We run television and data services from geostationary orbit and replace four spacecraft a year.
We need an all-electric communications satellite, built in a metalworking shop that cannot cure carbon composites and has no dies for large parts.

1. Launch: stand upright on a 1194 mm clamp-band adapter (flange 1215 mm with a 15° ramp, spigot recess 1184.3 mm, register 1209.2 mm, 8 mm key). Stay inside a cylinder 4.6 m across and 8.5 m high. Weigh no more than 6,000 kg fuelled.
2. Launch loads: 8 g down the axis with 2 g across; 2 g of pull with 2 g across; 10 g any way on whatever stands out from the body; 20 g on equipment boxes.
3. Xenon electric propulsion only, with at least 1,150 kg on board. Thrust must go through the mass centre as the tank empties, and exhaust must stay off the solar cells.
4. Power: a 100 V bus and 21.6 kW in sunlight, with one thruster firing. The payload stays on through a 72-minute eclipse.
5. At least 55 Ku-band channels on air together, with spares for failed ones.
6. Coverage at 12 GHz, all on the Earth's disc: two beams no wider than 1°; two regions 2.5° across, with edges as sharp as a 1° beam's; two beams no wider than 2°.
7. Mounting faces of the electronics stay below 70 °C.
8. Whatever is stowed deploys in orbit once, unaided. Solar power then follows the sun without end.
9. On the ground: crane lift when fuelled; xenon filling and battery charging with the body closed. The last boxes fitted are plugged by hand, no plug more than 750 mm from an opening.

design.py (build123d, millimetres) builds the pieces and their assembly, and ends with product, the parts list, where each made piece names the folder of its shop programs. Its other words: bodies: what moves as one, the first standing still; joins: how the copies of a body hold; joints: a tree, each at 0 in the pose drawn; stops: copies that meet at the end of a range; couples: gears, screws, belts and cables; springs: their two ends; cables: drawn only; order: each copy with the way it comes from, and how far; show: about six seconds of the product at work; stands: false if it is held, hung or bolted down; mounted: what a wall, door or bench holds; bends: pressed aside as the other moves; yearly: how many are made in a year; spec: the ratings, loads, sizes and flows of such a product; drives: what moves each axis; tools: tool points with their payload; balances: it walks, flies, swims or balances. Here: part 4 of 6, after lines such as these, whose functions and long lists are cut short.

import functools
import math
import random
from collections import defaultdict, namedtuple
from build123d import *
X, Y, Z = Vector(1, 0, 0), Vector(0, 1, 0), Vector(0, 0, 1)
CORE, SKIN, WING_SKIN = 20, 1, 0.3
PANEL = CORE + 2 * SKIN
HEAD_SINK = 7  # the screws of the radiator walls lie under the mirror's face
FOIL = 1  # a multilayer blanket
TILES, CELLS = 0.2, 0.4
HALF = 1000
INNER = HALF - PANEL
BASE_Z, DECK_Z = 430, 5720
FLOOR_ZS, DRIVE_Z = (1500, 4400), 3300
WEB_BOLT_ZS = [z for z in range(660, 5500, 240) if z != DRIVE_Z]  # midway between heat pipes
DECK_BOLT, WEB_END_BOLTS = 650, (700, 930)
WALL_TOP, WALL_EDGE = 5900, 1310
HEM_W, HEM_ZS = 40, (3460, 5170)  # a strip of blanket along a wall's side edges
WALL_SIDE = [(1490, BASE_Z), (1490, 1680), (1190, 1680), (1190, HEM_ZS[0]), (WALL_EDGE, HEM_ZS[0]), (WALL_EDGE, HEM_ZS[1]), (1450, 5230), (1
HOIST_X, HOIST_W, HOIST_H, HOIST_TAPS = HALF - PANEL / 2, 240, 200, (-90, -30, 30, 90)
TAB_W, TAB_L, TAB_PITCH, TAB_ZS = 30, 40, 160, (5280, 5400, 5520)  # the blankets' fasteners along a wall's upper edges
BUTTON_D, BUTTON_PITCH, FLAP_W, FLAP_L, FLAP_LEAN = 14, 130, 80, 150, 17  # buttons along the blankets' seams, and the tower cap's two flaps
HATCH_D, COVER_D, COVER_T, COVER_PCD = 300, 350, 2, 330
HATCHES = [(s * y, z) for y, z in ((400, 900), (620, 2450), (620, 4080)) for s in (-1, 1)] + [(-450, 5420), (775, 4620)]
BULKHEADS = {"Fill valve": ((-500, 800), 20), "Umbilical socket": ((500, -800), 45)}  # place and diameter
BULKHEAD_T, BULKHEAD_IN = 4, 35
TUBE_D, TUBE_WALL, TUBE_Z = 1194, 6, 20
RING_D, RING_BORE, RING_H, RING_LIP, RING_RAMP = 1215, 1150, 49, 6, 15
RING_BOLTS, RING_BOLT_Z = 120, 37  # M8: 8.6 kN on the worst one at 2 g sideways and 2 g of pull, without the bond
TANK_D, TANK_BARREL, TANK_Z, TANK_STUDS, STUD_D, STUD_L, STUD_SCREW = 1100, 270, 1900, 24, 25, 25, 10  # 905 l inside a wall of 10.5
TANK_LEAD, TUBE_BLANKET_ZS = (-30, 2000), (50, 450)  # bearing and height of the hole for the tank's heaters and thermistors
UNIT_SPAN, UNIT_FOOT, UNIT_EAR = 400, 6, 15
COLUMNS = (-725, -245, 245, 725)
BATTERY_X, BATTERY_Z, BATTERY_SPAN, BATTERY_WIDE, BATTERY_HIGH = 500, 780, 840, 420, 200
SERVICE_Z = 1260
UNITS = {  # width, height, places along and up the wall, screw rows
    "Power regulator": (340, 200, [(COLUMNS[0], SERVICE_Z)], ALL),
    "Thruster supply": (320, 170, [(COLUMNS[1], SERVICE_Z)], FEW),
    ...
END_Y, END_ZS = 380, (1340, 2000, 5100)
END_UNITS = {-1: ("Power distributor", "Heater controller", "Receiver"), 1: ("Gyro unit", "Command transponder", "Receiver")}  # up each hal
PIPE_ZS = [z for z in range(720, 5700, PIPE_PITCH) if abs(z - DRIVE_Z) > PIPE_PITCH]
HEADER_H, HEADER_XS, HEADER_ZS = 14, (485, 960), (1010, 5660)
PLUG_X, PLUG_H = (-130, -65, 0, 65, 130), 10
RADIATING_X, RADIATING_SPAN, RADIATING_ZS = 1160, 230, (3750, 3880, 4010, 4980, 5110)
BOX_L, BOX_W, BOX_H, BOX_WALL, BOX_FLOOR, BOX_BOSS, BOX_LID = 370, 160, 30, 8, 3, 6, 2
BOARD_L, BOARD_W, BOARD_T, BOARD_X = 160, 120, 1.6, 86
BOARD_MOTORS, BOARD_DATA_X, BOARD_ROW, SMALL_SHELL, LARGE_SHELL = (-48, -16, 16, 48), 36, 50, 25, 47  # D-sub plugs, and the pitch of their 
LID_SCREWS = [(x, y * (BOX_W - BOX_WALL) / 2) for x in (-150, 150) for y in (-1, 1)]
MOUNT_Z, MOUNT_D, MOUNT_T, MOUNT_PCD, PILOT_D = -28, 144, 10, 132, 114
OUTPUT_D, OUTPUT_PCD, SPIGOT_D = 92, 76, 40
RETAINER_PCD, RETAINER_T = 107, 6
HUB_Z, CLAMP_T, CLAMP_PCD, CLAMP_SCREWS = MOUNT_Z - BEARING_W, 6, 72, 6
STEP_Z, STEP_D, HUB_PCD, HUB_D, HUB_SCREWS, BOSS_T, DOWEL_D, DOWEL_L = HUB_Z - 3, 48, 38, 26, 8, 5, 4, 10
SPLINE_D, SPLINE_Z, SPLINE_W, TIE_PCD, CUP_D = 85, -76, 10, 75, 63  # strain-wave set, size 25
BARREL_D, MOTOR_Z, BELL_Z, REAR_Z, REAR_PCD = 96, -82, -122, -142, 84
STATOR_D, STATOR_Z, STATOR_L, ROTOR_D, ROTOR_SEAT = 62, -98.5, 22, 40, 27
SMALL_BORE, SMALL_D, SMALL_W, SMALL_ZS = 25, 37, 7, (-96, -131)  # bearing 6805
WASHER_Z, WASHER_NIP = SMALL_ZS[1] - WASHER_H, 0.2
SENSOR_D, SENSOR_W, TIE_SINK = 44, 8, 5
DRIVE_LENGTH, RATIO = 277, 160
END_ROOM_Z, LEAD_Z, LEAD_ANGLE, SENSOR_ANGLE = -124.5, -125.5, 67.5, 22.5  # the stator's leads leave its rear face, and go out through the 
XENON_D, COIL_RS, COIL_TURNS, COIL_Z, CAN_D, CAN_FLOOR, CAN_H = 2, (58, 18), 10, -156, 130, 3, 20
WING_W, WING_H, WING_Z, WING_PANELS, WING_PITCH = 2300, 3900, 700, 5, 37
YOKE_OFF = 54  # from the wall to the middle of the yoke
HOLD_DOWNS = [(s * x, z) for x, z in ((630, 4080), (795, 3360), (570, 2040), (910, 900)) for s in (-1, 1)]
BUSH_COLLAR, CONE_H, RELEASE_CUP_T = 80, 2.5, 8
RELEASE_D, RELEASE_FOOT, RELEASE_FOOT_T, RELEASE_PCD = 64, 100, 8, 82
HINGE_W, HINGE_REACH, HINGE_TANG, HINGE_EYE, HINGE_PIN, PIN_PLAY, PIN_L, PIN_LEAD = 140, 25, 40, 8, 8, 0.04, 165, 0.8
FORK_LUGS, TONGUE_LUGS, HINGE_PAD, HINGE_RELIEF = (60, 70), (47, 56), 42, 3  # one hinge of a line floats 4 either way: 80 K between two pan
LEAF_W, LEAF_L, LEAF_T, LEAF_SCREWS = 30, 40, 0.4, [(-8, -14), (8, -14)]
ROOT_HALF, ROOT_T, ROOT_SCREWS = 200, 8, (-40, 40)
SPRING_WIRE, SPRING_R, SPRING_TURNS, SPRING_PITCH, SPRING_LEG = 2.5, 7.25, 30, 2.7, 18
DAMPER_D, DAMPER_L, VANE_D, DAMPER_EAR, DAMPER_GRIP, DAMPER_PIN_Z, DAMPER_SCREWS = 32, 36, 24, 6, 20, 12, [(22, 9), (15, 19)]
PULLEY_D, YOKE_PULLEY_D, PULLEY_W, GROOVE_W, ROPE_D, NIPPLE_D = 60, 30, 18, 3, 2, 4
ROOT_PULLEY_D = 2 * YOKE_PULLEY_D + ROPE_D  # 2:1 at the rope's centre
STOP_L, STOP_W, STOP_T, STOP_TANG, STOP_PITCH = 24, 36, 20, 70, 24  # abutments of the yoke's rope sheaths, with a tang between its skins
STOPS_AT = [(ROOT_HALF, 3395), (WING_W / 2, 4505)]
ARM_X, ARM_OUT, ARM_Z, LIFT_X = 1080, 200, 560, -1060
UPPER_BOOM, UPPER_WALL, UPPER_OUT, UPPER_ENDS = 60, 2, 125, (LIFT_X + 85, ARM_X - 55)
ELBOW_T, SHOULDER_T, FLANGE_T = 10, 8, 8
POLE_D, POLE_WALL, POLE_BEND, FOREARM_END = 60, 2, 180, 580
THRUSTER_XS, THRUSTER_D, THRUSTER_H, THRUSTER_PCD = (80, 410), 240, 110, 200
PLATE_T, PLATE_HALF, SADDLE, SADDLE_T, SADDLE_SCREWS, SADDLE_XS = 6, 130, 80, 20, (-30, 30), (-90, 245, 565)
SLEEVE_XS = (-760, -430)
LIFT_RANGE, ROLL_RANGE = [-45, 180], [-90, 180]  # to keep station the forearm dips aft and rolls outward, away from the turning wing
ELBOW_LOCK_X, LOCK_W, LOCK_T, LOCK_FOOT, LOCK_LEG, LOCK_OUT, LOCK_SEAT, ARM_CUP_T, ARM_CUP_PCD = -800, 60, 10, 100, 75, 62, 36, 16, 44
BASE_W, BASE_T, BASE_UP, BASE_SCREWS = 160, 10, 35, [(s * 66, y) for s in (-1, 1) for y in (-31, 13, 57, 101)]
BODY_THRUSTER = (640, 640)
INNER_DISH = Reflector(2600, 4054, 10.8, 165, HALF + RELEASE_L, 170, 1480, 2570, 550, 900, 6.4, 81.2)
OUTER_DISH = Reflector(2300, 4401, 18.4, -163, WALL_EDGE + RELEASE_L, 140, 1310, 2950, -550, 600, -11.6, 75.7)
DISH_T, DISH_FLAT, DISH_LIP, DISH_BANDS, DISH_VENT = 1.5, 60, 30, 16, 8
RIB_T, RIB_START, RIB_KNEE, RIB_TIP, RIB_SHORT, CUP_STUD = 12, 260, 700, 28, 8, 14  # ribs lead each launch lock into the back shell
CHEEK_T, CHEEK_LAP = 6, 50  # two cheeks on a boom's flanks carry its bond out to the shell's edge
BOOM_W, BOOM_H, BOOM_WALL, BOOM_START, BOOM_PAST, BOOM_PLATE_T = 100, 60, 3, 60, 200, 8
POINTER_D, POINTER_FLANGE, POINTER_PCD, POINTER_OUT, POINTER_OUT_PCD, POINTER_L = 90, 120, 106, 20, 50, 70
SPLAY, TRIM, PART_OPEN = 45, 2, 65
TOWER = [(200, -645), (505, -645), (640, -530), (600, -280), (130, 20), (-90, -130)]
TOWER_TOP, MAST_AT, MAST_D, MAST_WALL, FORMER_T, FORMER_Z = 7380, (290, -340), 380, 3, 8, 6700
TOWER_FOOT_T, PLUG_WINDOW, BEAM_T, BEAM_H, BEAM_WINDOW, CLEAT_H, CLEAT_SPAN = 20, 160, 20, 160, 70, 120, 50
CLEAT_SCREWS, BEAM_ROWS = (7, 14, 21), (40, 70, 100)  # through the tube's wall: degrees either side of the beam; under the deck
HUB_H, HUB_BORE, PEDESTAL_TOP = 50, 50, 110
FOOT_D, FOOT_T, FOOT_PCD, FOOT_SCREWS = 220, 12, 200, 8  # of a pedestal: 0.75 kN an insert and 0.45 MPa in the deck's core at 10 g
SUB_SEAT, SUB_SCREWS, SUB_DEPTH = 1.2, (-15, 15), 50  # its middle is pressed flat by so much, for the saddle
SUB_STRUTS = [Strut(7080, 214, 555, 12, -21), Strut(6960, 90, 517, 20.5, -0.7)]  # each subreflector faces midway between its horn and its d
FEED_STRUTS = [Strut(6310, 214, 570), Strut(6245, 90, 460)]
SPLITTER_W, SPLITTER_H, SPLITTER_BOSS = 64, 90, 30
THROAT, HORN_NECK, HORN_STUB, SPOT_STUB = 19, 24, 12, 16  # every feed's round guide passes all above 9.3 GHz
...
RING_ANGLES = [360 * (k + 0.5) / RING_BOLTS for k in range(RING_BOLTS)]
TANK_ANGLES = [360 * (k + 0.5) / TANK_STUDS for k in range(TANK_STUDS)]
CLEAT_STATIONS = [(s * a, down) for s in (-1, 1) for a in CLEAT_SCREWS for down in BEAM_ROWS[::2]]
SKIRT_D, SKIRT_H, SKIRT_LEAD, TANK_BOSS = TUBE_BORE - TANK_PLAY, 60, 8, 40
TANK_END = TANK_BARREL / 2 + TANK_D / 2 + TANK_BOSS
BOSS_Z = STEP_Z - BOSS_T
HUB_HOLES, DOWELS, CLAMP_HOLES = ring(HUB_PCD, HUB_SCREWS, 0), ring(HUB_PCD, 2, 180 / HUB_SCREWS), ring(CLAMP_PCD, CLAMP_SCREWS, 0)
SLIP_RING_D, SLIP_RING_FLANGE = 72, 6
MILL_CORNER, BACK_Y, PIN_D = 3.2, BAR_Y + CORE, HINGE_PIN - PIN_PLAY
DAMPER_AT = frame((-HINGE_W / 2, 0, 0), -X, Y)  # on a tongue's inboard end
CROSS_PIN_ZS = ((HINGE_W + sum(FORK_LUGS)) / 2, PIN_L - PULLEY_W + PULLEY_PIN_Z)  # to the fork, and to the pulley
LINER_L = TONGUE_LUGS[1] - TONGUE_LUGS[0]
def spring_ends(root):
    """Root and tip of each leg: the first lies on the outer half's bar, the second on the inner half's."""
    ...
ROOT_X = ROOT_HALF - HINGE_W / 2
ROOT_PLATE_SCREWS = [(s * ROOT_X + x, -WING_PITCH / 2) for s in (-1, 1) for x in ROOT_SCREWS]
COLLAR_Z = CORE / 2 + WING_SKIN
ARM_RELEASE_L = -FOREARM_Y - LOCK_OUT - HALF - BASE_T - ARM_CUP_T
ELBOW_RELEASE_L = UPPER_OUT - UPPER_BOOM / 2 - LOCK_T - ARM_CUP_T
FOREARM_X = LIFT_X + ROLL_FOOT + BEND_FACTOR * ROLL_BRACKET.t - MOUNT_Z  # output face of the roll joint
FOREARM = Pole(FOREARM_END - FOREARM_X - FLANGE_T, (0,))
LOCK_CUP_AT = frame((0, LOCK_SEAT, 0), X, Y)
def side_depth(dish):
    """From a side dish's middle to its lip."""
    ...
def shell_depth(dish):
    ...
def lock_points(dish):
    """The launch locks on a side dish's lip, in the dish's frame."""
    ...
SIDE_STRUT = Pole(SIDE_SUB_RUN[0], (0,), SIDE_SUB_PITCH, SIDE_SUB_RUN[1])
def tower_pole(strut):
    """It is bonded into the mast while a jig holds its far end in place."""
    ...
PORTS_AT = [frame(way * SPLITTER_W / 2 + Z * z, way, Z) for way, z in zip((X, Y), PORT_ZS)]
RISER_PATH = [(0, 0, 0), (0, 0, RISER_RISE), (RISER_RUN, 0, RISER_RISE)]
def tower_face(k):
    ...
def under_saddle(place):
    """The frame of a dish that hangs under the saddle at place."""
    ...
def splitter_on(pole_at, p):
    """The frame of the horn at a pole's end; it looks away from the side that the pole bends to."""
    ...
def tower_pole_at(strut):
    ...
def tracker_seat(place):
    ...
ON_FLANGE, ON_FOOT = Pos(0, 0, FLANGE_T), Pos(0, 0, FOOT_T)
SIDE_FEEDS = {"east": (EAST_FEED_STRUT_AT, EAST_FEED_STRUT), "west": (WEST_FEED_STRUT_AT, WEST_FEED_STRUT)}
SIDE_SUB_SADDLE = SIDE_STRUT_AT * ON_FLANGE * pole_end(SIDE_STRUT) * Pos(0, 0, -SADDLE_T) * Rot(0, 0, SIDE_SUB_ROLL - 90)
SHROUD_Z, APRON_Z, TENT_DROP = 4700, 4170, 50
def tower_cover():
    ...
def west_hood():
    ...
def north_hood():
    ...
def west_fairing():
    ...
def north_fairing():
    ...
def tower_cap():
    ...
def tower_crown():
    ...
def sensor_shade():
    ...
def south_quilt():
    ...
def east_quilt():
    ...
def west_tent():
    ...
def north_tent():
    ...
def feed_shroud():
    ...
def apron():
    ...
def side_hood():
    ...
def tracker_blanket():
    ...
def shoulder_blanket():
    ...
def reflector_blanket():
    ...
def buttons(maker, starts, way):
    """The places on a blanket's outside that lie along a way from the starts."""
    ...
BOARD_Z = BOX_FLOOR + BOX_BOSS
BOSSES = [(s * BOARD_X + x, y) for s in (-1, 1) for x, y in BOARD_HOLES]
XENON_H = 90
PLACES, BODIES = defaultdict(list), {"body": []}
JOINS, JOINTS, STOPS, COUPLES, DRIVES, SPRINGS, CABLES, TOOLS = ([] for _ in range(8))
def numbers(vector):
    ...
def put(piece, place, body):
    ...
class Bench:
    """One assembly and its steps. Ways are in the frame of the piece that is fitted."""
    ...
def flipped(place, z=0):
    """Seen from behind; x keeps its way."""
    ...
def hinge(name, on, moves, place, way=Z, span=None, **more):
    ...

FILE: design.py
def sandwich(name, kind, panel, place, body="body", fittings=(), pipes=()):
    """Back skin, core, what is bonded into it, front skin, and the bushings of its ports."""
    bench, thickness = Bench(name, body), panel.skin
    bench.back = bench.fit(f"{kind} skin", place)
    bench.core = bench.fit(f"{kind} core", place * Pos(0, 0, thickness), onto=bench.back)
    if pipes:
        bench.fit_all("Heat pipe", [place * Pos(0, z, thickness) for z in pipes], Z, 30, onto=bench.back)
    bench.fittings = [put(piece, at, body) for piece, at in fittings]
    for copy, (_, at) in zip(bench.fittings, fittings):
        bench.move([copy], heading(at), 60)
        JOINS.append([copy, bench.core, "glue"])
    bench.front = bench.fit(f"{kind} skin", place * Pos(0, 0, thickness + CORE), travel=120, onto=bench.core)
    for piece, size in (("Large bushing", PORT_D), ("Small bushing", SMALL_PORT_D)):
        ports = [place * Pos(x, y) for x, y, d in panel.ports if d == size]
        if ports:
            bench.fit_all(piece, ports, -Z, 30, onto=bench.back, by="snap")
    return bench


def actuator(name, place, fixed, moving, span=None, slip_ring=False, **more):
    """Stepper, strain-wave set and duplex bearing round a cable tube."""
    rotor_body = f"{name} rotor"
    output = Bench(f"{name} output", moving)
    flange = output.fit("Output flange", place)
    output.fit_unit([("Output bearing inner", moving), ("Output bearing outer", fixed)], place, -Z, 35)
    output.fit("Bearing clamp", place * Pos(0, 0, HUB_Z - CLAMP_T), -Z, 15)
    output.screw(3, 12, flipped(place, HUB_Z - CLAMP_T), CLAMP_HOLES)
    output.fit_all("Dowel", [place * Pos(*p, BOSS_Z) for p in DOWELS], -Z, DOWEL_L, onto=flange, by="press")
    flexspline = output.fit("Flexspline", place, -Z, 15)
    output.screw(4, 20, flipped(place, BOSS_Z), HUB_HOLES)
    tube = output.fit("Cable tube", place, -Z, 65, onto=flange)

    spindle = Bench(f"{name} spindle", rotor_body)
    shaft = spindle.fit("Rotor shaft", place)
    rotor = spindle.fit("Rotor", place, -Z, 40, onto=shaft)
    rear = spindle.fit_unit([("Rotor bearing inner", rotor_body), ("Rotor bearing outer", fixed)], place * Pos(0, 0, SMALL_ZS[1]), -Z, 12)

    motor = Bench(f"{name} motor", fixed)
    housing = motor.fit("Motor housing", place)
    front = motor.fit_unit([("Rotor bearing inner", rotor_body), ("Rotor bearing outer", fixed)], place * Pos(0, 0, SMALL_ZS[0]), -Z, 40)
    stator = motor.fit("Stator", place, -Z, 30, onto=housing)
    motor.take(spindle, heading(place, -Z), 55)
    generator = motor.fit("Wave generator", place, Z, 20, onto=shaft, body=rotor_body)
    JOINS.extend([bearing[0], shaft, "press"] for bearing in (front, rear))

    cover = Bench(f"{name} end bell", fixed)
    bell = cover.fit("End bell", place)
    cover.fit("Wave washer", place * Pos(0, 0, WASHER_Z), Z, 15)

    bench = Bench(name, fixed)
    bench.fit("Gear housing", place)
    bench.take(output, heading(place), 130)
    bench.fit("Bearing retainer", place, Z, 35)
    bench.screw(3, 12, place, ring(RETAINER_PCD, start=0), MOUNT_Z + RETAINER_T)
    bench.fit("Circular spline", place, -Z, 80)
    bench.take(motor, heading(place, -Z), 80)
    bench.take(cover, heading(place, -Z), 35)
    bench.screw(4, 70, flipped(place, REAR_Z + TIE_SINK), ring(TIE_PCD, start=0))
    track, wiper = bench.fit_unit([("Sensor track", fixed), ("Sensor wiper", moving)], place, -Z, 22)
    JOINS.extend([[track, bell, "glue"], [wiper, tube, "glue"]])
    if slip_ring:
        _, drum = bench.fit_unit([("Slip ring case", fixed), ("Slip ring drum", moving)], place, -Z, 15)
        bench.screw(4, 12, flipped(place, REAR_Z - SLIP_RING_FLANGE), ring(REAR_PCD))
        JOINS.append([drum, tube, "glue"])
    else:
        bench.fit("Tube grommet", place, -Z, 12, onto=tube, by="press", body=moving)
        bench.fit("Coil can", place, -Z, 25)
        bench.screw(4, 10, flipped(place, REAR_Z - CAN_FLOOR), ring(REAR_PCD))

    hinge(name, fixed, moving, place, Z, span, **more)
    hinge(rotor_body, fixed, rotor_body, place)
    COUPLES.append({"follows": rotor_body, "drive": name, "ratio": -RATIO, "between": [generator, flexspline], "unit": True})
    DRIVES.append({"joint": name, "by": [stator, rotor], "rated": 55, "peak": 55, "speed": 1, "brake": False})
    return bench


def pointer(bench, name, place, output, way, fixed, moving, span, **more):
    """A geared stepper, screwed to the bracket that lies on its flange."""
    parts = [put("Pointer case", place, fixed), put("Pointer output", output, moving)]
    bench.move(parts, heading(place, -Z), 30)
    bench.screw(5, 16, place, ring(POINTER_PCD), KNUCKLE.t - POINTER_OUT, fixed)
    hinge(name, fixed, moving, place, way, span, **more)
    DRIVES.append({"joint": name, "by": parts, "rated": 30, "peak": 30, "speed": 0.5, "brake": False})


def mount(bench, piece, b, place, size, length, travel=40):
    """A bent bracket, screwed down by its foot."""
    copy = bench.fit(piece, place, Z, travel)
    bench.screw(size, length, place, foot_screws(b), b.t)
    return copy


def foot_screws(b):
    return [(x, -y) for x, y, d in b.foot_holes if d < 10]


def wrap(bench, piece, maker, onto, turn=Pos(), travel=300, way=Z):
    return bench.fit(piece, turn * maker().place, way, travel, onto=onto)


def on_wall(x, z, hand=1):
    """On the inner face of the south wall."""
    return frame((x, -INNER, z), Y, hand * X)


def equip(wall, piece, places, screws, travel=20):
    wall.fit_all(piece, places, Z, travel + 10)
    wall.fit_all("Screw M5x16", [place * Pos(*p, UNIT_FOOT) for place in places for p in screws], Z, travel)


def bolt_panel(bench, panel, place, now=lambda x, y: True):
    bench.screw(6, 30 if panel.sink else 35, place, [(x, y) for x, y, size in panel.bolts if size == 6 and now(x, y)], PANEL - panel.sink)


def releases(piece, places, based=False):
    if based:
        craft.fit_all("Release base", places, Z, 15)
        craft.fit_all("Screw M6x20", [place * Pos(*p, BASE_T) for place in places for p in BASE_SCREWS], Z, 23)
        places = [place * Pos(0, 0, BASE_T) for place in places]
    craft.fit_all(piece, places, Z, 15)
    craft.fit_all(f"Screw M6x{16 if based else 20}", [place * Pos(*p, RELEASE_FOOT_T) for place in places for p in ring(RELEASE_PCD)], Z, 23)


def cross_screw(bench, pole_at, p, end):
    bench.screw(5, 12, pole_at * cross_screws(p)[p.screwed.index(end)], [(0, 0)])


def stand_pole(piece, place, p):
    """A flange on a panel, and a pole on its spigot."""
    flange = craft.fit("Boom flange", place)
    craft.screw(6, 20, place, ring(OUTPUT_PCD), FLANGE_T)
    copy = craft.fit(piece, place * ON_FLANGE, onto=flange)
    cross_screw(craft, place * ON_FLANGE, p, 0)
    return copy


def horn_on(bench, place, onto):
    horn = bench.fit("Feed horn", place, Z, 240, onto=onto)
    bench.fit("Horn cap", place * Pos(0, 0, HORN_L), Z, CAP_SKIRT + 10, onto=horn)
    return horn


def adapters(bench, piece, horns, places, stub):
    copies = bench.fit_all(piece, [place * Pos(0, 0, -stub) for place in places], -Z, 12)
    JOINS.extend([copy, horn, "glue"] for copy, horn in zip(copies, horns))


def radomes(bench, places):
    bench.fit_all("Radome", places, Z, 40)
    bench.fit_all("Screw M3x8", [place * Pos(*p, OMNI_Z + RADOME_T) for place in places for p in ring(RADOME_PCD, 8)], Z, 11)


def splitter(pole_copy, pole_at, p):
    """With the end flanges of its two flexible guides."""
    place, bench = splitter_on(pole_at, p), Bench(f"splitter {len(PLACES['Splitter']) + 1}")
    copy = bench.fit("Splitter", place)
    for port in PORTS_AT:
        bench.fit("Waveguide flange", place * port, Z, 10)
        bench.screw(4, 12, place * port, FLANGE_SCREWS, GUIDE_FLANGE_T)
    craft.take(bench, heading(place, X), SPLITTER_BOSS + 5)
    JOINS.append([copy, pole_copy, "glue"])
    cross_screw(craft, pole_at, p, 1)
    return place, copy


def hang_sub(piece, saddle_at, pole_copy):
    """Shims under its two screws trim a subreflector's aim."""
    craft.fit("Saddle", saddle_at, Z, 30, onto=pole_copy)
    craft.fit(piece, under_saddle(saddle_at), Z, 20)
    craft.screw(5, 12, under_saddle(saddle_at), [(x, 0) for x in SUB_SCREWS])


def radial(angle, radius, z, way=1):
    return frame((*polar(radius, angle), z), (*polar(way, angle), 0), Z)


# Tube, decks, webs, tank and wheels

craft = Bench("craft")
launch_ring = craft.fit("Launch ring", Pos())
central_tube = craft.fit("Central tube", Pos(0, 0, TUBE_Z), onto=launch_ring)
for angle in RING_ANGLES:
    craft.screw(8, 20, radial(angle, TUBE_D / 2, RING_BOLT_Z), [(0, 0)])
craft.fit("Adapter blanket", Pos(0, 0, RING_H), Z, DECK_Z, onto=launch_ring)
craft.fit("Tube blanket", Pos(0, 0, TUBE_BLANKET_ZS[0]), Z, DECK_Z, onto=central_tube)

base_deck = sandwich("base deck", "Base deck", base_deck_panel(), Pos(0, 0, BASE_Z))
base_deck.fit("Base blanket", Pos(0, 0, BASE_Z - FOIL), -Z, onto=base_deck.back)
base_deck.fit("Thruster", flipped(Pos(*BODY_THRUSTER, BASE_Z)))
base_deck.screw(5, 30, Pos(*BODY_THRUSTER, BASE_Z), ring(THRUSTER_PCD), PANEL)
base_deck.fit("Xenon regulator", Pos(*XENON_AT, BASE_Z + PANEL))
base_deck.screw(5, 16, Pos(*XENON_AT, BASE_Z + PANEL), XENON_SCREWS, UNIT_FOOT)
for piece, (at, d) in BULKHEADS.items():
    base_deck.fit(piece, flipped(Pos(*at, BASE_Z)))
    base_deck.screw(5, 16, flipped(Pos(*at, BASE_Z)), bulkhead_screws(d), BULKHEAD_T)
for turn in SIDES.values():
    aft = mount(base_deck, "Aft bracket", AFT_BRACKET, turn * AFT_BRACKET_AT, 5, 16)
    adapters(base_deck, "Horn launcher", [base_deck.fit("Command antenna", turn * AFT_OMNI_AT, Z, 25, onto=aft)], [turn * AFT_OMNI_AT], SPOT_STUB)
    radomes(base_deck, [turn * AFT_OMNI_AT])
    base_deck.fit("Sun sensor", turn * AFT_SENSOR_AT, Z, 15, onto=aft)

HEAD_SAG = 0.03  # of the tube's bore under a screw head
for k, turn in enumerate(QUARTERS):
    craft.take(sandwich(f"web {k + 1}", "Web", web_panel(), turn * WEB_AT), heading(turn, X), 420)
    craft.screw(6, 20, radial(90 * k, TUBE_BORE / 2 - HEAD_SAG, 0, -1), [(z, 0) for z in WEB_BOLT_ZS])
craft.take(base_deck, -Z, BASE_Z + PANEL + XENON_H + 10)
craft.screw(6, 35, flipped(Pos(0, 0, BASE_Z)), [p for r in WEB_END_BOLTS for p in ring(2 * r, start=0)])

tank = Bench("tank")
vessel = tank.fit("Xenon tank", Pos(0, 0, TANK_Z))
for end in (Pos(0, 0, TANK_Z), flipped(Pos(0, 0, TANK_Z))):
    tank.fit("Tank blanket", end * Pos(0, 0, SKIRT_H / 2), Z, TANK_END, onto=vessel)
craft.take(tank, Z, DECK_Z - TANK_Z + TANK_END)
for angle in TANK_ANGLES:
    craft.fit("Tank stud", radial(angle, SKIRT_D / 2, TANK_Z), Z, STUD_L + 5)
    craft.screw(STUD_SCREW, 40, radial(angle, SKIRT_D / 2, TANK_Z), [(0, 0)], STUD_L)

WHEEL_SEAT_AT = WHEEL_AT * SLOPE_AT * Pos(0, WHEEL_SEAT, 0)
for k, turn in enumerate(QUARTERS):
    for level_z in FLOOR_ZS:
        floor = sandwich(f"floor {k + 1} at {level_z}", "Floor", floor_panel(), turn * Pos(0, 0, level_z - PANEL / 2))
        if level_z == FLOOR_ZS[0]:
            name, at = f"wheel {k + 1}", turn * WHEEL_SEAT_AT * Pos(0, 0, BRIDGE_T)
            wheel = Bench(name)
            wheel.fit("Wheel bracket", turn * WHEEL_AT)
            parts = wheel.fit_unit([("Wheel case", "body"), ("Flywheel", name)], at)
            wheel.screw(5, 16, flipped(turn * WHEEL_SEAT_AT), ring(WHEEL_PCD))
            floor.take(wheel, Z, 40)
            floor.screw(6, 30, flipped(turn * WHEEL_AT), [(p.X, -p.Y) for p in BRIDGE_FEET], PANEL)
            hinge(name, "body", name, at)
            DRIVES.append({"joint": name, "by": parts, "rated": 0.075, "peak": 0.075, "speed": 36000, "brake": False})
        craft.take(floor, heading(turn, (X + Y).normalized()), 600)
        JOINS.append([floor.core, central_tube, "glue"])

craft.fit("Tower cleat", CLEAT_AT, Z, CLEAT_H + 10, onto=central_tube)
for angle, down in CLEAT_STATIONS:
    craft.screw(8, 20, radial(MAST_BEARING + angle, TUBE_D / 2, UNDER_DECK - down), [(0, 0)])
craft.fit("Tower beam", CLEAT_AT * frame((0, BEAM_T / 2, 0), -Y, X), Y, BEAM_H + 10)
for angle, length in ((0, 40), (180, 20)):
    craft.screw(8, length, radial(MAST_BEARING + angle, TUBE_D / 2, UNDER_DECK), [(-down, 0) for down in BEAM_ROWS])

# The top deck gets its feed-throughs while it lies aside, with an adapter under each jumper's end, and a flexible guide's flange under the link's
THROUGHS_AT = [Pos(x, y, DECK_Z) * Rot(0, 0, angle) for x, y, angle in THROUGHS]
LOWER_MOUTHS = [flipped(at, -PANEL - THROUGH_T) for at in THROUGHS_AT]
top_deck = sandwich("top deck", "Top deck", top_deck_panel(), Pos(0, 0, UNDER_DECK))
deck_blanket = top_deck.fit("Deck blanket", Pos(0, 0, DECK_Z), onto=top_deck.front)
top_deck.fit_all("Feed-through", THROUGHS_AT, Z, 40, onto=top_deck.core)
for piece, mouths in (("Coax adapter", LOWER_MOUTHS[:-2]), ("Waveguide flange", LOWER_MOUTHS[-2:])):
    top_deck.fit_all(piece, mouths, Z, 10)
top_deck.fit_all("Screw M4x12", [at * Pos(*p, GUIDE_FLANGE_T) for at in LOWER_MOUTHS for p in FLANGE_SCREWS], Z, 15)
craft.take(top_deck, Z, 60)
bolt_panel(craft, top_deck_panel(), Pos(0, 0, UNDER_DECK))


# Radiator walls, equipped while they lie aside

WING_DRIVE_AT = frame((0, MOUNT_Z - INNER, DRIVE_Z), -Y, X)
DRIVE_BOX_AT = on_wall(COLUMNS[3], SERVICE_Z)


def drive_box(name, place):
    box = Bench(f"{name} drive box")
    box.fit("Drive frame", place)
    box.fit_all("Driver board", [place * Pos(s * BOARD_X, 0, BOARD_Z) for s in (-1, 1)], Z, BOX_H)
    box.screw(3, 6, place, BOSSES, BOARD_Z + BOARD_T)
    box.fit("Drive lid", place * Pos(0, 0, BOX_H), Z, 20)
    box.screw(3, 8, place, LID_SCREWS, BOX_H + BOX_LID)
    return box


def radiator_wall(name, turn):
    place = turn * WALL_AT
    hoists = [("Hoist block", place * Pos(s * HOIST_X, WALL_TOP - HOIST_H / 2, SKIN)) for s in (-1, 1)]
    wall = sandwich(f"{name} wall", "Wall", wall_panel(), place, fittings=hoists, pipes=PIPE_ZS)
    JOINS.extend([block, face, "glue"] for block in wall.fittings for face in (wall.back, wall.front))
    tiles = wall.fit("Mirror tiles", place * Pos(0, 0, PANEL), onto=wall.front)
    tabs = [(x, WALL_TOP - TAB_L) for x in range(-8 * TAB_PITCH, 9 * TAB_PITCH, TAB_PITCH)] + [(s * (WALL_SIDE[-2][0] - TAB_W), z) for s in (-1, 1) for z in TAB_ZS]
    wall.fit_all("Blanket tab", [place * Pos(*p, PANEL + TILES) for p in tabs], Z, 10, onto=tiles)
    wall.fit_all("Wall hem", [place * Pos(s * (WALL_EDGE - HEM_W / 2), HEM_ZS[0], PANEL + TILES) for s in (-1, 1)], Z, 10, onto=tiles)
    wall.fit_all("Header pipe", [turn * on_wall(s * x, HEADER_ZS[0]) for s in (-1, 1) for x in HEADER_XS], Z, 20, onto=wall.back)
    for piece, (_, _, spots, _) in UNITS.items():
        if spots:
            equip(wall, piece, [turn * on_wall(*p) for p in spots], unit_screws(piece))
    equip(wall, "Battery", [turn * on_wall(s * BATTERY_X, BATTERY_Z) for s in (-1, 1)], BATTERY_SCREWS)
    wall.take(drive_box(name, turn * DRIVE_BOX_AT), heading(place, -Z), 30)
    wall.screw(5, 16, turn * DRIVE_BOX_AT, BOX_SCREWS, UNIT_FOOT)
    drive = actuator(f"{name} wing drive", turn * WING_DRIVE_AT, "body", f"{name} root", slip_ring=True, after={f"{name} root hinge": 90})
    wall.take(drive, heading(place, -Z), 40)
    wall.screw(6, 25, turn * WING_DRIVE_AT, ring(MOUNT_PCD), MOUNT_Z + PANEL - HEAD_SINK)
    craft.take(wall, heading(place), 330)
    bolt_panel(craft, wall_panel(), place, lambda x, z: x == 0 or abs(x) == DECK_BOLT)
    releases("Wing release", [place * Pos(*p, PANEL) for p in HOLD_DOWNS])
    releases("Elbow release", [place * Pos(*ELBOW_LOCK_AT, PANEL)])
    releases("Arm release", [place * Pos(*p, PANEL) for p in ARM_LOCKS], based=True)

    for at in TRACKERS_AT:
        head, seat_at = Bench(f"{name} tracker {len(PLACES['Star tracker']) + 1}"), turn * tracker_seat(at)
        head.fit("Tracker bracket", turn * at)
        head.fit("Star tracker", seat_at)
        head.screw(5, 16, flipped(seat_at, -TRACKER_BRACKET.t), ring(TRACKER_PCD))
        craft.take(head, heading(place), 30)
        craft.screw(5, 16, turn * at, foot_screws(TRACKER_BRACKET), TRACKER_BRACKET.t)
    wrap(craft, "Tracker blanket", tracker_blanket, tiles, turn, 200)
    for at, tracker in zip(TRACKERS_AT, (f"Star tracker-{len(PLACES['Star tracker']) - k}" for k in (1, 0))):
        baffle_at = turn * tracker_seat(at) * Pos(0, 0, TRACKER_L)
        baffle = craft.fit("Baffle", baffle_at, onto=tracker)
        craft.fit("Baffle rim", baffle_at * Pos(0, 0, BAFFLE_L), Z, 35, onto=baffle)
    wrap(craft, "Shoulder blanket", shoulder_blanket, tiles, turn, 60)
    return wall


RADIATOR_WALLS = {name: radiator_wall(name, turn) for name, turn in SIDES.items()}


# Tower, top dishes and waveguides

def tower_head():
    head = Bench("tower head")
    head.top = head.fit("Tower top", Pos(*MAST_AT, TOWER_TOP - FORMER_T))
    for piece, maker in (("Tower cap", tower_cap), ("Tower crown", tower_crown), ("Sensor shade", sensor_shade)):
        wrap(head, piece, maker, head.top, travel=30)
    for piece, spots in (("Command antenna", OMNIS), ("Spot horn", TOP_HORNS)):
        seats = [Pos(*p, TOWER_TOP) for p in spots]
        horns = head.fit_all(piece, seats, Z, 100, onto=head.top)
        adapters(head, "Horn launcher", horns, seats, SPOT_STUB)
    for horn, at in zip(horns, seats):
        head.fit("Spot cap", at * Pos(0, 0, SPOT_L), Z, SPOT_CAP_SKIRT + 10, onto=horn)
    head.fit("Sun sensor", Pos(*SUN_SENSOR_AT, TOWER_TOP), Z, 100, onto=head.top)
    radomes(head, [Pos(*p, TOWER_TOP) for p in OMNIS])
    return head


def risers():
    bench, mouth = Bench("risers"), RISER_FRAME * frame(RISER_PATH[-1], -X, Z)
    combs = [RISER_FRAME * Pos(0, 0, z - DECK_Z - GANG_T) for z in reversed(COMB_ZS)]
    comb = bench.fit("Waveguide comb", combs[0])
    guides = bench.fit_all("Riser waveguide", [RISER_FRAME * Pos(0, y, 0) for y in RISER_YS], Z, TOWER_TOP - DECK_Z, onto=comb)
    for place in combs[1:]:
        bench.fit("Waveguide comb", place, -Z, spot(place).Z - DECK_Z + 40, onto=guides[0])
    bench.ends = []
    for place in (RISER_FRAME, mouth):
        bench.fit("Waveguide comb", place, -Z, 20, onto=guides[0])
        bench.ends.append(bench.fit("Riser adapter", place, -Z, 20))
        for row in (COMB_SCREWS[:3], COMB_SCREWS[3:]):  # a long key reaches them through the holes of the other combs
            bench.screw(4, 12, place, row, COMB_T)
    return bench


def deck_guide(piece, place, ends):
    """A guide that leaves the deck and comes back to it, bolted to a feed-through at each end."""
    bench = Bench(f"{piece.lower()} {len(PLACES[piece]) + 1}")
    guide = bench.fit(piece, place)
    bench.fit_all("Waveguide flange", [at * Pos(0, 0, THROUGH_T) for at in ends], -Z, 10, onto=guide)
    craft.take(bench, Z, 40)
    for at in ends:
        craft.screw(4, 12, at, FLANGE_SCREWS, THROUGH_T + GUIDE_FLANGE_T)
    return guide


def tower():
    base = Pos(*MAST_AT, DECK_Z)
    foot, mast_plug = craft.fit("Tower foot", base), craft.fit("Mast plug", base)
    craft.screw(8, 60, Pos(0, 0, DECK_Z), TOWER_BOLTS, TOWER_FOOT_T)
    mast = craft.fit("Mast", base, onto=foot)
    JOINS.append([mast, mast_plug, "glue"])
    craft.fit("Tower former", Pos(*MAST_AT, FORMER_Z), Z, TOWER_TOP - FORMER_Z, onto=mast)
    cover = wrap(craft, "Tower cover", tower_cover, deck_blanket, travel=TOWER_TOP - DECK_Z + 10)
    head = tower_head()
    craft.take(head, Z, 60)
    JOINS.append([head.top, mast, "glue"])
    for side, sub, feed, hood, fairing in zip(("West", "North"), SUB_STRUTS, FEED_STRUTS, (west_hood, north_hood), (west_fairing, north_fairing)):
        struts = [craft.fit(f"{side} {use} strut", tower_pole_at(strut), Z, 600, onto=mast) for use, strut in (("sub", sub), ("feed", feed))]
        hang_sub(f"{side} subreflector", strut_frame(sub) * Pos(0, 0, sub.reach), struts[0])
        horn_seat = splitter(struts[1], tower_pole_at(feed), tower_pole(feed))
        for piece, maker in ((f"{side} hood", hood), (f"{side} fairing", fairing)):
            JOINS.append([wrap(craft, piece, maker, None, travel=600), cover, "sew"])
        horn_on(craft, *horn_seat)

    height, width = TOWER_TOP - DECK_Z, math.dist(*TOWER[:2])
    seams = [(width - 30, v) for v in range(100, height - FLAP_L, BUTTON_PITCH)] + [(u, height - 50) for u in (30, 100, 170)]
    craft.fit_all("Blanket button", buttons(tower_cover, [spot(tower_face(0), (*p, 60)) for p in seams], heading(tower_face(0), -Z)), Z, 10, onto=cover, by="sew")
    for k, u in ((0, width - FLAP_W / 2 - 5), (1, FLAP_W / 2 + 5)):
        craft.fit("Tower flap", tower_face(k) * Pos(u, height, 0) * Rot(-FLAP_LEAN, 0, 0), Z, 10, onto=cover, by="sew")

    bench = risers()
    craft.take(bench, Z, 60)
    JOINS.extend([end, seat_copy, "glue"] for end, seat_copy in zip(bench.ends, (top_deck.front, head.top)))
    for k, p in reversed(list(enumerate(JUMPERS_AT))):  # each one runs over the screws of the one before
        deck_guide("Jumper waveguide", Pos(*p, DECK_Z + THROUGH_T) * Rot(0, 0, 90), THROUGHS_AT[2 * k : 2 * k + 2])
    posts = craft.fit_all("Link post", [frame((x + POST_T / 2, POST_Y, DECK_Z), -X, -Y) for x in POST_XS], Y, 30, onto=top_deck.core)
    link = deck_guide("Link waveguide", Pos(*LINK_AT, DECK_Z + THROUGH_T) * Rot(0, 0, -90), THROUGHS_AT[-2:])
    JOINS.extend([link, post, "glue"] for post in posts)


def top_dish(side, pole_at, p):
    bench, flange_at = Bench(f"{side.lower()} dish"), pole_at * pole_end(p) * ON_FLANGE * Rot(0, 180, 0)
    shell_at = pole_at * pole_end(p) * ON_FLANGE * Pos(0, 0, DISH_T)
    shell = bench.fit(f"{side} back shell", shell_at)
    hub = bench.fit("Dish hub", shell_at, Z, 20, onto=shell)
    JOINS.append([bench.fit(f"{side} reflector", shell_at * Pos(0, 0, HUB_H + DISH_T), Z, 20, onto=hub), shell, "glue"])
    bench.fit("Boom flange", flange_at, Z, 20, onto=f"{side} pedestal-1")
    bench.screw(6, 20, flange_at, ring(OUTPUT_PCD), FLANGE_T)
    craft.take(bench, heading(shell_at), 50)
    cross_screw(craft, pole_at, p, 1)

for side, place, p, maker in zip(TOP_DISHES, PEDESTALS_AT, PEDESTALS, (west_tent, north_tent)):
    foot = craft.fit("Pedestal foot", place)
    craft.screw(6, 25, place, ring(FOOT_PCD, FOOT_SCREWS), FOOT_T)
    craft.fit(f"{side} pedestal", place * ON_FOOT, onto=foot)
    cross_screw(craft, place * ON_FOOT, p, 0)
    wrap(craft, f"{side} tent", maker, deck_blanket, travel=p.length + 2 * PEDESTAL_TOP)
wrap(craft, "South quilt", south_quilt, deck_blanket, travel=30)
tower()
for side, place, p in zip(TOP_DISHES, PEDESTALS_AT, PEDESTALS):
    top_dish(side, place * ON_FOOT, p)


# With the east and west sides still open, every bay lies within reach: all looms, coax and flexible guides are now laid, plugged and tested.
# Then the end walls slide in between the radiator walls' ears, with the lines that leave the body drawn through their ports

END_BLANKETS = {}
for name, turn in ENDS.items():
    place = turn * END_WALL_AT
    wall = sandwich(f"{name} wall", "End wall", end_wall_panel(), place)
    END_BLANKETS[name] = wall.fit("End blanket", place * Pos(0, 0, PANEL), onto=wall.front)
    for hand, pieces in END_UNITS.items():
        for piece, z in zip(pieces, END_ZS):
            equip(wall, piece, [turn * frame((INNER, hand * END_Y, z), -X, Y)], unit_screws(piece))
    craft.take(wall, heading(place), 720)
    bolt_panel(craft, end_wall_panel(), place)

for name, turn in SIDES.items():
    bolt_panel(craft, wall_panel(), turn * WALL_AT, lambda x, z: abs(x) > INNER)
    equip(craft, "Radiating amplifier", [turn * on_wall(s * RADIATING_X, z, s) for s in (-1, 1) for z in RADIATING_ZS], RADIATING_SCREWS, 300)
    craft.fit_all("Corner quilt", [turn * on_wall(s * QUILT_AT[0], QUILT_AT[1]) for s in (-1, 1)], onto=RADIATOR_WALLS[name].back)
    for at in RIM_BRACKETS_AT:
        mount(craft, "Rim bracket", RIM_BRACKET, turn * at, 6, 25)
        releases("Reflector release", [flipped(turn * at * leaf_frame(RIM_BRACKET) * Pos(0, RIM_SEAT, 0))])

quilt = wrap(craft, "East quilt", east_quilt, deck_blanket, travel=30)
craft.fit_all("Blanket button", buttons(east_quilt, [Vector(INNER, y, WALL_TOP) for y in range(-620, 821, BUTTON_PITCH)], -Z), Z, 10, onto=quilt, by="sew")


# The end walls' own units are plugged through the hatches, none more than 650 from one; then come the covers, and the feeds

def feeds(name, turn):
    place, blanket = turn * END_WALL_AT * Pos(0, 0, PANEL), END_BLANKETS[name]
    craft.fit_all("Hatch cover", [place * Pos(p) for p in HATCHES], Z, 10)
    craft.screw(5, 12, place, [p for hatch in HATCHES for p in ring(COVER_PCD, centre=hatch)], COVER_T)
    releases("Reflector release", [place * Pos(p) for p in INNER_RELEASES], based=True)

    equip(craft, "Feed divider", [place * Pos(DIVIDER_AT)], DIVIDER_SCREWS)
    bracket_copy = mount(craft, "Cluster bracket", CLUSTER_BRACKET, turn * CLUSTER_BRACKET_AT, 5, 16)
    seats = [turn * CLUSTER_BRACKET_AT * leaf_frame(CLUSTER_BRACKET) * Pos(*p, CLUSTER_BRACKET.t) for p in CLUSTER]
    adapters(craft, "Horn transition", craft.fit_all("Spot horn", seats, Z, 25, onto=bracket_copy), seats, SPOT_STUB)
    craft.steps[-1] = {"put": craft.steps[-1]["put"], "path": [numbers(heading(seats[0], move)) for move in ((0, 0, -12), (0, 300, 0))]}
    shroud = wrap(craft, "Feed shroud", feed_shroud, blanket, turn, 400)
    JOINS.append([wrap(craft, "Apron", apron, None, turn, 100), shroud, "sew"])
    seams = [Vector(2 * HALF, y, SHROUD_Z + up) for up in (40, 200) for y in range(-850, 151, BUTTON_PITCH)]
    craft.fit_all("Blanket button", [turn * at for at in buttons(feed_shroud, seams, -X)], heading(buttons(feed_shroud, seams, -X)[0].inverse(), X), 10, onto=shroud, by="sew")

    foot, strut = SIDE_FEEDS[name]
    horn_on(craft, *splitter(stand_pole(f"{name.title()} side feed strut", turn * foot, strut), turn * foot * ON_FLANGE, strut))
    if name == "east":
        hang_sub("Side subreflector", SIDE_SUB_SADDLE, stand_pole("Side strut", SIDE_STRUT_AT, SIDE_STRUT))
        wrap(craft, "Side hood", side_hood, blanket, travel=800)


def beacon_seat(at):
    place = at * leaf_frame(BEACON_BRACKET) * Pos(0, BEACON_SEAT, 0)
    return flipped(place) if at is HIGH_BEACON_AT else place * Pos(0, 0, BEACON_BRACKET.t)


BEACONS_AT = {"south": (HIGH_BEACON_AT, LOW_BEACONS_AT[1]), "north": LOW_BEACONS_AT}
for name, turn in ENDS.items():
    feeds(name, turn)
for name, turn in SIDES.items():
    for at in BEACONS_AT[name]:
        horn = horn_on(craft, turn * beacon_seat(at), mount(craft, "Beacon bracket", BEACON_BRACKET, turn * at, 5, 16))
        adapters(craft, "Horn launcher", [horn], [turn * beacon_seat(at)], HORN_STUB)


# Thruster arms

BASE_JOINT_AT = frame((ARM_X, -HALF - ARM_OUT, SHOULDER_Z), Z, X)
LIFT_JOINT_AT = frame((LIFT_X, MOUNT_Z - HALF - UPPER_OUT - UPPER_BOOM / 2, ARM_Z), -Y, X)
ROLL_JOINT_AT = frame((FOREARM_X, FOREARM_Y, ARM_Z), X, Y)


def arm(name, turn):
    base, lift, roll = (turn * place for place in (BASE_JOINT_AT, LIFT_JOINT_AT, ROLL_JOINT_AT))
    upper_body, elbow_body, forearm_body = (f"{name} {link}" for link in ("upper arm", "elbow", "forearm"))
    bench = Bench(f"{name} arm", upper_body)
    plate_copy = bench.fit("Shoulder plate", base)
    boom = bench.fit("Upper boom", turn * frame((UPPER_ENDS[0], -HALF - UPPER_OUT, ARM_Z), X, Y), Y, 20, onto=plate_copy)
    elbow_lock, cup_at = Bench(f"{name} elbow lock", upper_body), turn * WALL_AT * Pos(*ELBOW_LOCK_AT, PANEL + ELBOW_RELEASE_L)
    pad = elbow_lock.fit("Lock pad", flipped(cup_at, ARM_CUP_T + LOCK_T))
    elbow_lock.fit("Arm cup", cup_at, -Z, 15)
    elbow_lock.fit_all("Countersunk screw", [cup_at * Pos(*p, ARM_CUP_T + LOCK_T) for p in ring(ARM_CUP_PCD)], Z, 20)
    bench.take(elbow_lock, heading(cup_at, -Z), 15)
    JOINS.append([pad, boom, "glue"])
    bench.fit("Elbow plate", lift * Pos(0, 0, MOUNT_Z), Z, 20, onto=boom)
    bench.take(actuator(f"{name} arm lift", lift, upper_body, elbow_body, LIFT_RANGE, after={f"{name} arm base": 90}), heading(lift, -Z), 120)
    bench.screw(6, 20, lift, ring(MOUNT_PCD), MOUNT_Z + ELBOW_T)
    bench.body = elbow_body
    mount(bench, "Roll bracket", ROLL_BRACKET, lift * Rot(0, 0, -90) * Pos(0, ROLL_FOOT, 0), 6, 20)
    bench.take(actuator(f"{name} arm roll", roll, elbow_body, forearm_body, ROLL_RANGE, after={f"{name} arm base": 90, f"{name} arm lift": 90}), heading(roll, -Z), 50)
    bench.screw(6, 16, roll, ring(MOUNT_PCD), MOUNT_Z + ROLL_BRACKET.t)

    flange = bench.fit("Boom flange", roll, body=forearm_body)
    bench.screw(6, 20, roll, ring(OUTPUT_PCD), FLANGE_T, forearm_body)

    forearm = Bench(forearm_body, forearm_body)
    pole_copy = forearm.fit("Forearm boom", roll * ON_FLANGE, onto=flange)
    for piece, x in (("Boom sleeve", SLEEVE_XS[0]), *(("Saddle", x - SADDLE_T / 2) for x in SADDLE_XS)):
        forearm.fit(piece, roll * Pos(0, 0, x - FOREARM_X), Z, FOREARM_END - x + 10, onto=pole_copy)
    deck = turn * Pos(0, FOREARM_Y, PLATE_Z)
    platform = forearm.fit("Thruster plate", deck, -Z, 20)
    forearm.screw(5, 16, flipped(deck), [(SADDLE_XS[1], y) for y in SADDLE_SCREWS])
    for n, (at, lock) in enumerate(zip(LOCK_BRACKETS_AT, ARM_LOCKS)):
        angle = Bench(f"{name} arm lock {n + 1}", forearm_body)
        angle.fit("Lock bracket", turn * at)
        angle.fit("Arm cup", turn * WALL_AT * Pos(*lock, PANEL + BASE_T + ARM_RELEASE_L), -Z, 15)
        angle.screw(5, 16, turn * at * LOCK_CUP_AT, ring(ARM_CUP_PCD), LOCK_T)
        forearm.take(angle, -Z, 20)
        forearm.screw(5, 25, flipped(deck), [(lock[0], y) for y in SADDLE_SCREWS], LOCK_T)
    forearm.fit_all("Thruster", [flipped(deck * Pos(x, 0, 0)) for x in THRUSTER_XS], Z, 20)
    forearm.screw(5, 16, deck, [p for x in THRUSTER_XS for p in ring(THRUSTER_PCD, centre=(x, 0))], PLATE_T)
    bench.take(forearm, heading(roll), 50)
    bench.body = forearm_body
    cross_screw(bench, roll * ON_FLANGE, FOREARM, 0)

    mount(craft, "Shoulder bracket", SHOULDER_BRACKET, turn * SHOULDER_AT, 6, 20)
    craft.take(actuator(f"{name} arm base", base, "body", upper_body, [0, 180]), -Z, 60)
    craft.screw(6, 20, base, ring(MOUNT_PCD), MOUNT_Z + SHOULDER_BRACKET.t)
    craft.take(bench, Z, 20)
    craft.steps[-1]["turn"] = {"at": numbers(spot(base)), "axis": numbers(Z), "angle": 1}  # swung onto its three cones
    craft.screw(6, 20, base, ring(OUTPUT_PCD), SHOULDER_T, upper_body)
    TOOLS.append({"on": platform, "at": numbers(spot(deck, (sum(THRUSTER_XS) / 2, 0, -THRUSTER_H))), "payload_kg": 0})


for name, turn in SIDES.items():
    arm(name, turn)


# Side reflectors: the outer one opens and splays first, and the inner one splays over the last part of its opening

def reflector_frames(dish):
    """The output faces of the opening and the trim joint."""
    hand, aside = math.copysign(1, dish.pivot_y), TRIM_ASIDE + KNUCKLE.t - POINTER_OUT
    return canted(dish) * frame((opening_x(dish), hand * aside, 0), -hand * Y, X), canted(dish) * frame((back_x(dish) - BOOM_PLATE_T, 0, 0), X, Z), hand


def reflector(end, turn, kind, dish):
    name, knuckle_body = f"{end} {kind.lower()} reflector", f"{end} {kind.lower()} knuckle"
    opening, trim, hand = reflector_frames(dish)
    opening, trim, along = turn * opening, turn * trim, Vector(0, -dish.pivot_y, dish.z - dish.pivot_z).normalized()
    boom_root = frame(spot(trim), heading(trim), heading(turn, along))
    first = {f"{end} outer reflector opening": OUTER_DISH.opening, f"{end} outer reflector trim": SPLAY} if dish is INNER_DISH else {}

    joint = Bench(f"{name} joint")
    joint.fit(f"{kind} hinge bracket", turn * hinge_bracket_at(dish))
    pointer(joint, f"{name} opening", opening, opening, -hand * Z, "body", knuckle_body, [0, dish.opening + TRIM], **({"after": first} if first else {}))
    joint.body = knuckle_body
    mount(joint, "Knuckle", KNUCKLE, opening * Rot(0, 0, -90) * Pos(0, KNUCKLE_FOOT, 0), 5, 16)
    pointer(joint, f"{name} trim", trim, boom_root, -hand * Z, knuckle_body, name, [0, SPLAY + TRIM], after={**first, f"{name} opening": PART_OPEN if first else dish.opening})
    craft.take(joint, heading(turn, X), 30)
    craft.screw(6, 20, turn * hinge_bracket_at(dish), foot_screws(hinge_bracket(dish)), KNUCKLE.t)

    bench = Bench(name, name)
    dish_at = turn * frame((dish.rim_x + side_depth(dish), 0, dish.z), -X, Z)
    dish_copy = bench.fit(f"{kind} reflector", dish_at)
    bench.fit(f"{kind} dish face", dish_at, onto=dish_copy)
    shell_at = dish_at * Pos(0, 0, -shell_depth(dish))
    filling = bench.fit(f"{kind} dish core", shell_at, -Z, onto=dish_copy)
    shell = bench.fit(f"{kind} back shell", shell_at, -Z, 120, onto=filling)
    ribs = [shell_at * Rot(0, 0, math.degrees(math.atan2(y, x))) * frame((0, RIB_T / 2, -DISH_T), -Y, X) for x, y in lock_points(dish)]
    JOINS.extend([rib, dish_copy, "glue"] for rib in bench.fit_all(f"{kind} rib", ribs, -Y, 60, onto=shell))
    bench.fit_all("Rim cup", [flipped(dish_at * Pos(p), side_depth(dish) + RELEASE_CUP_T) for p in lock_points(dish)], -Z, CUP_STUD + 5)
    boom = bench.fit(f"{kind} boom", turn * frame(Vector(back_x(dish) + BOOM_H / 2, dish.pivot_y, dish.pivot_z) + along * BOOM_START, along, X), X, onto=shell)
    middle = turn * frame((back_x(dish), 0, dish.z), along.cross(X), -along)
    cheeks = bench.fit_all(f"{kind} cheek", [middle * Pos(0, 0, z) for z in (BOOM_W / 2, -BOOM_W / 2 - CHEEK_T)], -Y, 120, onto=shell)
    JOINS.extend([copy, boom, "glue"] for copy in cheeks)
    bench.fit("Boom plate", boom_root, -Z, 20, onto=boom)
    if dish is OUTER_DISH:
        wrap(bench, "Reflector blanket", reflector_blanket, dish_copy, turn, 250)
    craft.take(bench, heading(turn, X), 200)
    craft.screw(5, 16, boom_root, ring(POINTER_OUT_PCD), BOOM_PLATE_T, name)


for end, turn in ENDS.items():
    reflector(end, turn, "Inner", INNER_DISH)
    reflector(end, turn, "Outer", OUTER_DISH)


# Solar wings. Member 0 is the yoke; hinge line j joins members j - 1 and j.

HINGE_X, PIN_START, PULLEY_START = WING_W / 2 - HINGE_W / 2, -HINGE_W / 2, PIN_L - HINGE_W / 2 - PULLEY_W
LEAVES, BENDS = {}, []


def member_y(j):
    return -HALF - YOKE_OFF - j * WING_PITCH


def hinge_line(j, hand):
    """The frame of the inner half; at the root, of the spring."""
    if j == 0:
        return Pos(hand * ROOT_X, member_y(0) + WING_PITCH / 2, DRIVE_Z) * Rot(0, 180, 0)
    z = WING_Z + WING_H + HINGE_REACH if j % 2 else WING_Z - HINGE_REACH
    return Pos(hand * HINGE_X, member_y(j) + WING_PITCH / 2, z) * Rot(0, 0 if j % 2 else 180, 0)


def outer_has_fork(j, hand):
    return (j % 2 == 1) == (hand > 0)


def outward(j, hand, start):
    """On a hinge's axis, with z pointing to the wing's edge."""
    return frame(spot(hinge_line(j, hand)) + X * hand * start, hand * X, -hand * Z)


def rope_pulley(j, hand):
    """Its name and diameter. The yoke's rope, which runs on the right hand, is geared 2:1."""
    return ("Root pulley", ROOT_PULLEY_D) if j == 0 else ("Yoke pulley", YOKE_PULLEY_D) if (j, hand) == (1, 1) else ("Hinge pulley", PULLEY_D)


def fit_tongue(bench, copy, place, hand):
    """Its two liners and its latch. The hinges on one hand locate the panel, and those on the other float."""
    for s in (-1, 1):
        bench.fit("Locating liner" if hand < 0 else "Floating liner", place * frame((s * TONGUE_LUGS[0], 0, 0), s * X), Z, LINER_L + 5, onto=copy, by="press")
    leaf_at = place * frame((0, BACK_Y, 0), Y, -X)
    LEAVES[copy] = bench.fit("Latch leaf", leaf_at, Z, 10)
    bench.screw(3, 8, leaf_at, LEAF_SCREWS, LEAF_T)


def cross_pin(pin, pin_at, z, other, body):
    copy = craft.fit("Cross pin", pin_at * frame((0, 0, z), -Y), Z, 45, onto=other, by="press", body=body)
    JOINS.append([copy, pin, "press"])


def wing(name, turn):
    bodies = [f"{name} yoke", *(f"{name} panel {j}" for j in range(1, WING_PANELS + 1)), f"{name} root"]
    drive, hands = turn * WING_DRIVE_AT, (-1, 1)
    root = Bench(bodies[-1], bodies[-1])
    plate_copy = root.fit("Root plate", drive)
    root_at = {hand: turn * frame(spot(hinge_line(0, hand)), -Y, -X) for hand in hands}
    inner = {hand: root.fit("Root tongue" if outer_has_fork(0, hand) else "Root fork", root_at[hand], Z, 20) for hand in hands}
    root.fit_all("Countersunk screw", [drive * Rot(0, 180, 0) * Pos(p) for p in ROOT_PLATE_SCREWS], Z, 20)
    fit_tongue(root, inner[-1], root_at[-1], -1)
    craft.take(root, heading(drive), 20)
    craft.screw(6, 20, drive, ring(OUTPUT_PCD), ROOT_T, bodies[-1])

    for j in range(WING_PANELS + 1):
        halves = [("Hinge fork" if outer_has_fork(j, hand) else "Hinge tongue", turn * hinge_line(j, hand) * Rot(0, 0, 180)) for hand in hands]
        halves += [("Hinge tongue" if outer_has_fork(j + 1, hand) else "Hinge fork", turn * hinge_line(j + 1, hand)) for hand in hands if j < WING_PANELS]
        place = turn * frame((0, member_y(j) + CORE / 2 + WING_SKIN, 0), -Y, X)
        member = sandwich(bodies[j], *(("Wing", wing_panel()) if j else ("Yoke", yoke_panel())), place, bodies[j], halves)
        for copy, (piece, at), hand in zip(member.fittings, halves, 2 * hands):
            if piece == "Hinge tongue":
                fit_tongue(member, copy, at, hand)
        if j:
            member.fit("Cell strings", place * (Pos(0, 0, CORE + 2 * WING_SKIN) if j % 2 else Rot(0, 180, 0)), onto=member.front if j % 2 else member.back)
            bushes = member.fit_all("Hold-down bush", [place * Pos(*p, COLLAR_Z) for p in HOLD_DOWNS], Z, 40, onto=member.core)
        else:
            stops = member.fit_all("Sheath stop", [turn * Pos(x, member_y(0), z) for x, z in STOPS_AT], X, STOP_TANG + 10, onto=member.back)
            JOINS.extend([stop, member.front, "glue"] for stop in stops)
        if j == WING_PANELS:
            cups = member.fit_all("Wing cup", [place * Pos(*p, COLLAR_Z + WING_PITCH / 2) for p in HOLD_DOWNS], Z, 15)
            JOINS.extend([cup, bush, "glue"] for cup, bush in zip(cups, bushes))
        craft.take(member, heading(place), 60)

        joint = f"{name} hinge {j}" if j else f"{name} root hinge"
        for hand, outer in zip(hands, member.fittings):
            line = turn * hinge_line(j, hand)
            fork, tongue, fork_body = (outer, inner[hand], bodies[j]) if outer_has_fork(j, hand) else (inner[hand], outer, bodies[j - 1])
            BENDS.append([LEAVES[tongue], fork])
            spring = craft.fit("Hinge spring" if j else "Root spring", line, Z, SPRING_LEG + 8, body=bodies[j - 1])
            if j == 0:  # let down between yoke and wall
                craft.steps[-1] = {"put": [spring], "path": [numbers(heading(turn, move)) for move in ((0, 2, 26), (0, 3, 1350), (0, -300, 0))]}
            legs = spring_ends(j == 0)
            SPRINGS.append({"copy": spring, "from": [bodies[j - 1], numbers(spot(line, legs[1][1]))], "to": [bodies[j], numbers(spot(line, legs[0][1]))]})
            pin_at = turn * outward(j, hand, PIN_START) * Rot(0, 0, 90 * ((j, hand) == (0, 1)))
            damped = j > 0 and hand < 0
            pin = craft.fit("Damper pin" if damped else "Hinge pin", pin_at, Z, PIN_L + DAMPER_GRIP * damped, body=fork_body)
            cross_pin(pin, pin_at, CROSS_PIN_ZS[0], fork, fork_body)
            if damped:
                damper_at, tongue_body = line * Rot(0, 0, 180 * (tongue == outer)) * DAMPER_AT, bodies[j - (tongue != outer)]
                _, rotor = craft.fit_unit([("Hinge damper case", tongue_body), ("Hinge damper vane", fork_body)], damper_at, Z, DAMPER_GRIP + 5)
                craft.fit_all("Screw M4x12", [damper_at * Pos(*p, DAMPER_EAR) for p in DAMPER_SCREWS], Z, 2 * DAMPER_L, body=tongue_body)
                cross_pin(pin, pin_at, -DAMPER_PIN_Z, rotor, fork_body)
            if (j, hand) == (0, -1):
                case, rotor = craft.fit_unit([("Damper case", bodies[-1]), ("Damper vane", fork_body)], turn * outward(j, hand, PULLEY_START - 1), Z, PULLEY_W + 5)
                JOINS.append([case, plate_copy, "glue"])
                cross_pin(pin, pin_at, CROSS_PIN_ZS[1], rotor, fork_body)
            elif (j, hand) != (WING_PANELS, -1):
                nipple_over_fork = Rot(0, 0, 180 * outer_has_fork(j, hand))
                wheel = craft.fit(rope_pulley(j, hand)[0], turn * outward(j, hand, PULLEY_START) * nipple_over_fork, Z, PULLEY_W + 5, body=fork_body)
                cross_pin(pin, pin_at, CROSS_PIN_ZS[1], wheel, fork_body)
            STOPS.append({"joint": joint, "at": 180 if j else 90, "between": [outer, inner[hand]]})
        hinge(joint, bodies[j - 1], bodies[j], turn * hinge_line(j, 1), -X, [0, 180 if j else 90])
        if j:
            before = f"{name} hinge {j - 1}" if j > 1 else f"{name} root hinge"
            COUPLES.append({"follows": joint, "drive": before, "ratio": 1 if j > 1 else 2, "cable": True})
        inner = dict(zip(hands, member.fittings[2:]))


for name, turn in SIDES.items():
    wing(name, turn)

# ---------------------------------------------------------------- harness, given for the south side
# A cable is a whole loom: feed and return, the data cores, and between the repeater's units their coax. What the tubes send goes through
# flexible WR75, drawn round and as thick as its narrow side; thin copper lines are coax. Tie bases are left out

LANE, HOP = -700, -830  # the harness's distance from the middle, in front of all units and of the low ones
BUNDLE = [Vector(3, 3, 3), Vector(3, -3, -3), Vector(-3, 3, -3), Vector(-3, -3, 3)]  # four leads side by side in a cable tube
POWER, SIGNAL, RADIO, GAS, ROPE, CORD = "white plastic", "orange plastic", "copper", "stainless steel", "stainless steel", "yellow plastic"
EARTH, GAS_LEAD = "aluminium", 3


def cable(d, finish, turn, *way, body="body"):
    """Straight runs with bends of 4 d. A name among the corners says which body carries those that follow; a pair is a point and its tangent."""
    corners = []
    for item in way:
        if isinstance(item, str):
            body = item
        else:
            corners.append((body, spot(turn, item[0]), heading(turn, item[1])) if isinstance(item, list) else (body, spot(turn, item), None))
    runs = [b[1] - a[1] for a, b in zip(corners, corners[1:])]
    through = [(*corners[0][:2], runs[0])]
    for (carrier, corner, tangent), before, after in zip(corners[1:], runs, runs[1:]):
        back = 0 if tangent else min(4 * d * math.tan(math.radians(before.get_angle(after) / 2)), 0.48 * before.length, 0.48 * after.length)
        through += [(carrier, corner - before.normalized() * back, before), (carrier, corner + after.normalized() * back, after)] if back > 0.5 else [(carrier, corner, tangent or after)]
    through.append((*corners[-1][:2], runs[-1]))
    CABLES.append({"d": d, "finish": finish, "through": [[carrier, numbers(p), numbers(run.normalized())] for carrier, p, run in through]})


def plug(piece, x, z, aside=0, lane=LANE):
    """From a unit's socket out to the lane."""
    height = BATTERY_HIGH if piece == "Battery" else UNITS[piece][1]
    return [Vector(x + aside, height + PLUG_H - INNER, z), Vector(x + aside, lane, z)]


def service(piece, socket, aside=0, lane=LANE):
    return plug(piece, *UNITS[piece][2][0], PLUG_X[socket] + aside, lane)


def end_plug(hand, row, aside=0):
    """From a unit on the east (1) or west (-1) wall out to the lane."""
    height = UNITS[END_UNITS[-hand][row]][1]
    return [Vector(hand * x, aside - END_Y, END_ZS[row]) for x in (INNER - height - PLUG_H, -LANE)]


def header(channel, lane, row=1):
    """From one of the drive box's eight motor plugs, or from the row of supply and data plugs, out to the lane."""
    x = COLUMNS[3] + (2 * (channel // 4) - 1) * BOARD_X + BOARD_MOTORS[channel % 4]
    return [Vector(x, y, SERVICE_Z - row * BOARD_ROW) for y in (BOARD_Z + BOARD_T - INNER, lane)]


def in_port(k):
    return polar(20, 45 * k)


def through_web(k, way=1, z=WEB_PORTS[0][1]):
    y, up = in_port(k)
    return [Vector(s * way * 70, LANE + y, z + up) for s in (-1, 1)]


def through_floor(hand, k, z0, z1):
    x, y = in_port(k)
    return [Vector(hand * FLOOR_PORTS[0][0] + x, LANE + y, z) for z in (z0, z1)]


def through_arm_port(k):
    x, up = in_port(k)
    return [Vector(ARM_PORT[0] + x, y, ARM_PORT[1] + up) for y in (LANE - 8 * k, -HALF - 40)]


def lead_hole(place, angle=LEAD_ANGLE, z=LEAD_Z, bottom=STATOR_D / 2 - 6, out=85):
    """Through an actuator's end bell, to its stator or its potentiometer."""
    return [spot(place, (*polar(r, angle), z)) for r in (out, bottom)]


def spiral(place):
    """Into the coil can of an arm joint, and inward turn by turn."""
    (outer, inner), count = COIL_RS, 4 * COIL_TURNS
    turns = [[spot(place, (*polar(outer + (inner - outer) * n / count, 90 * n), COIL_Z)), heading(place, (*polar(1, 90 * n + 90), 0))] for n in range(count + 1)]
    return [spot(place, (outer - 6, -24, REAR_Z - CAN_H - 8)), *turns, spot(place, (8, 14, COIL_Z - 8))]
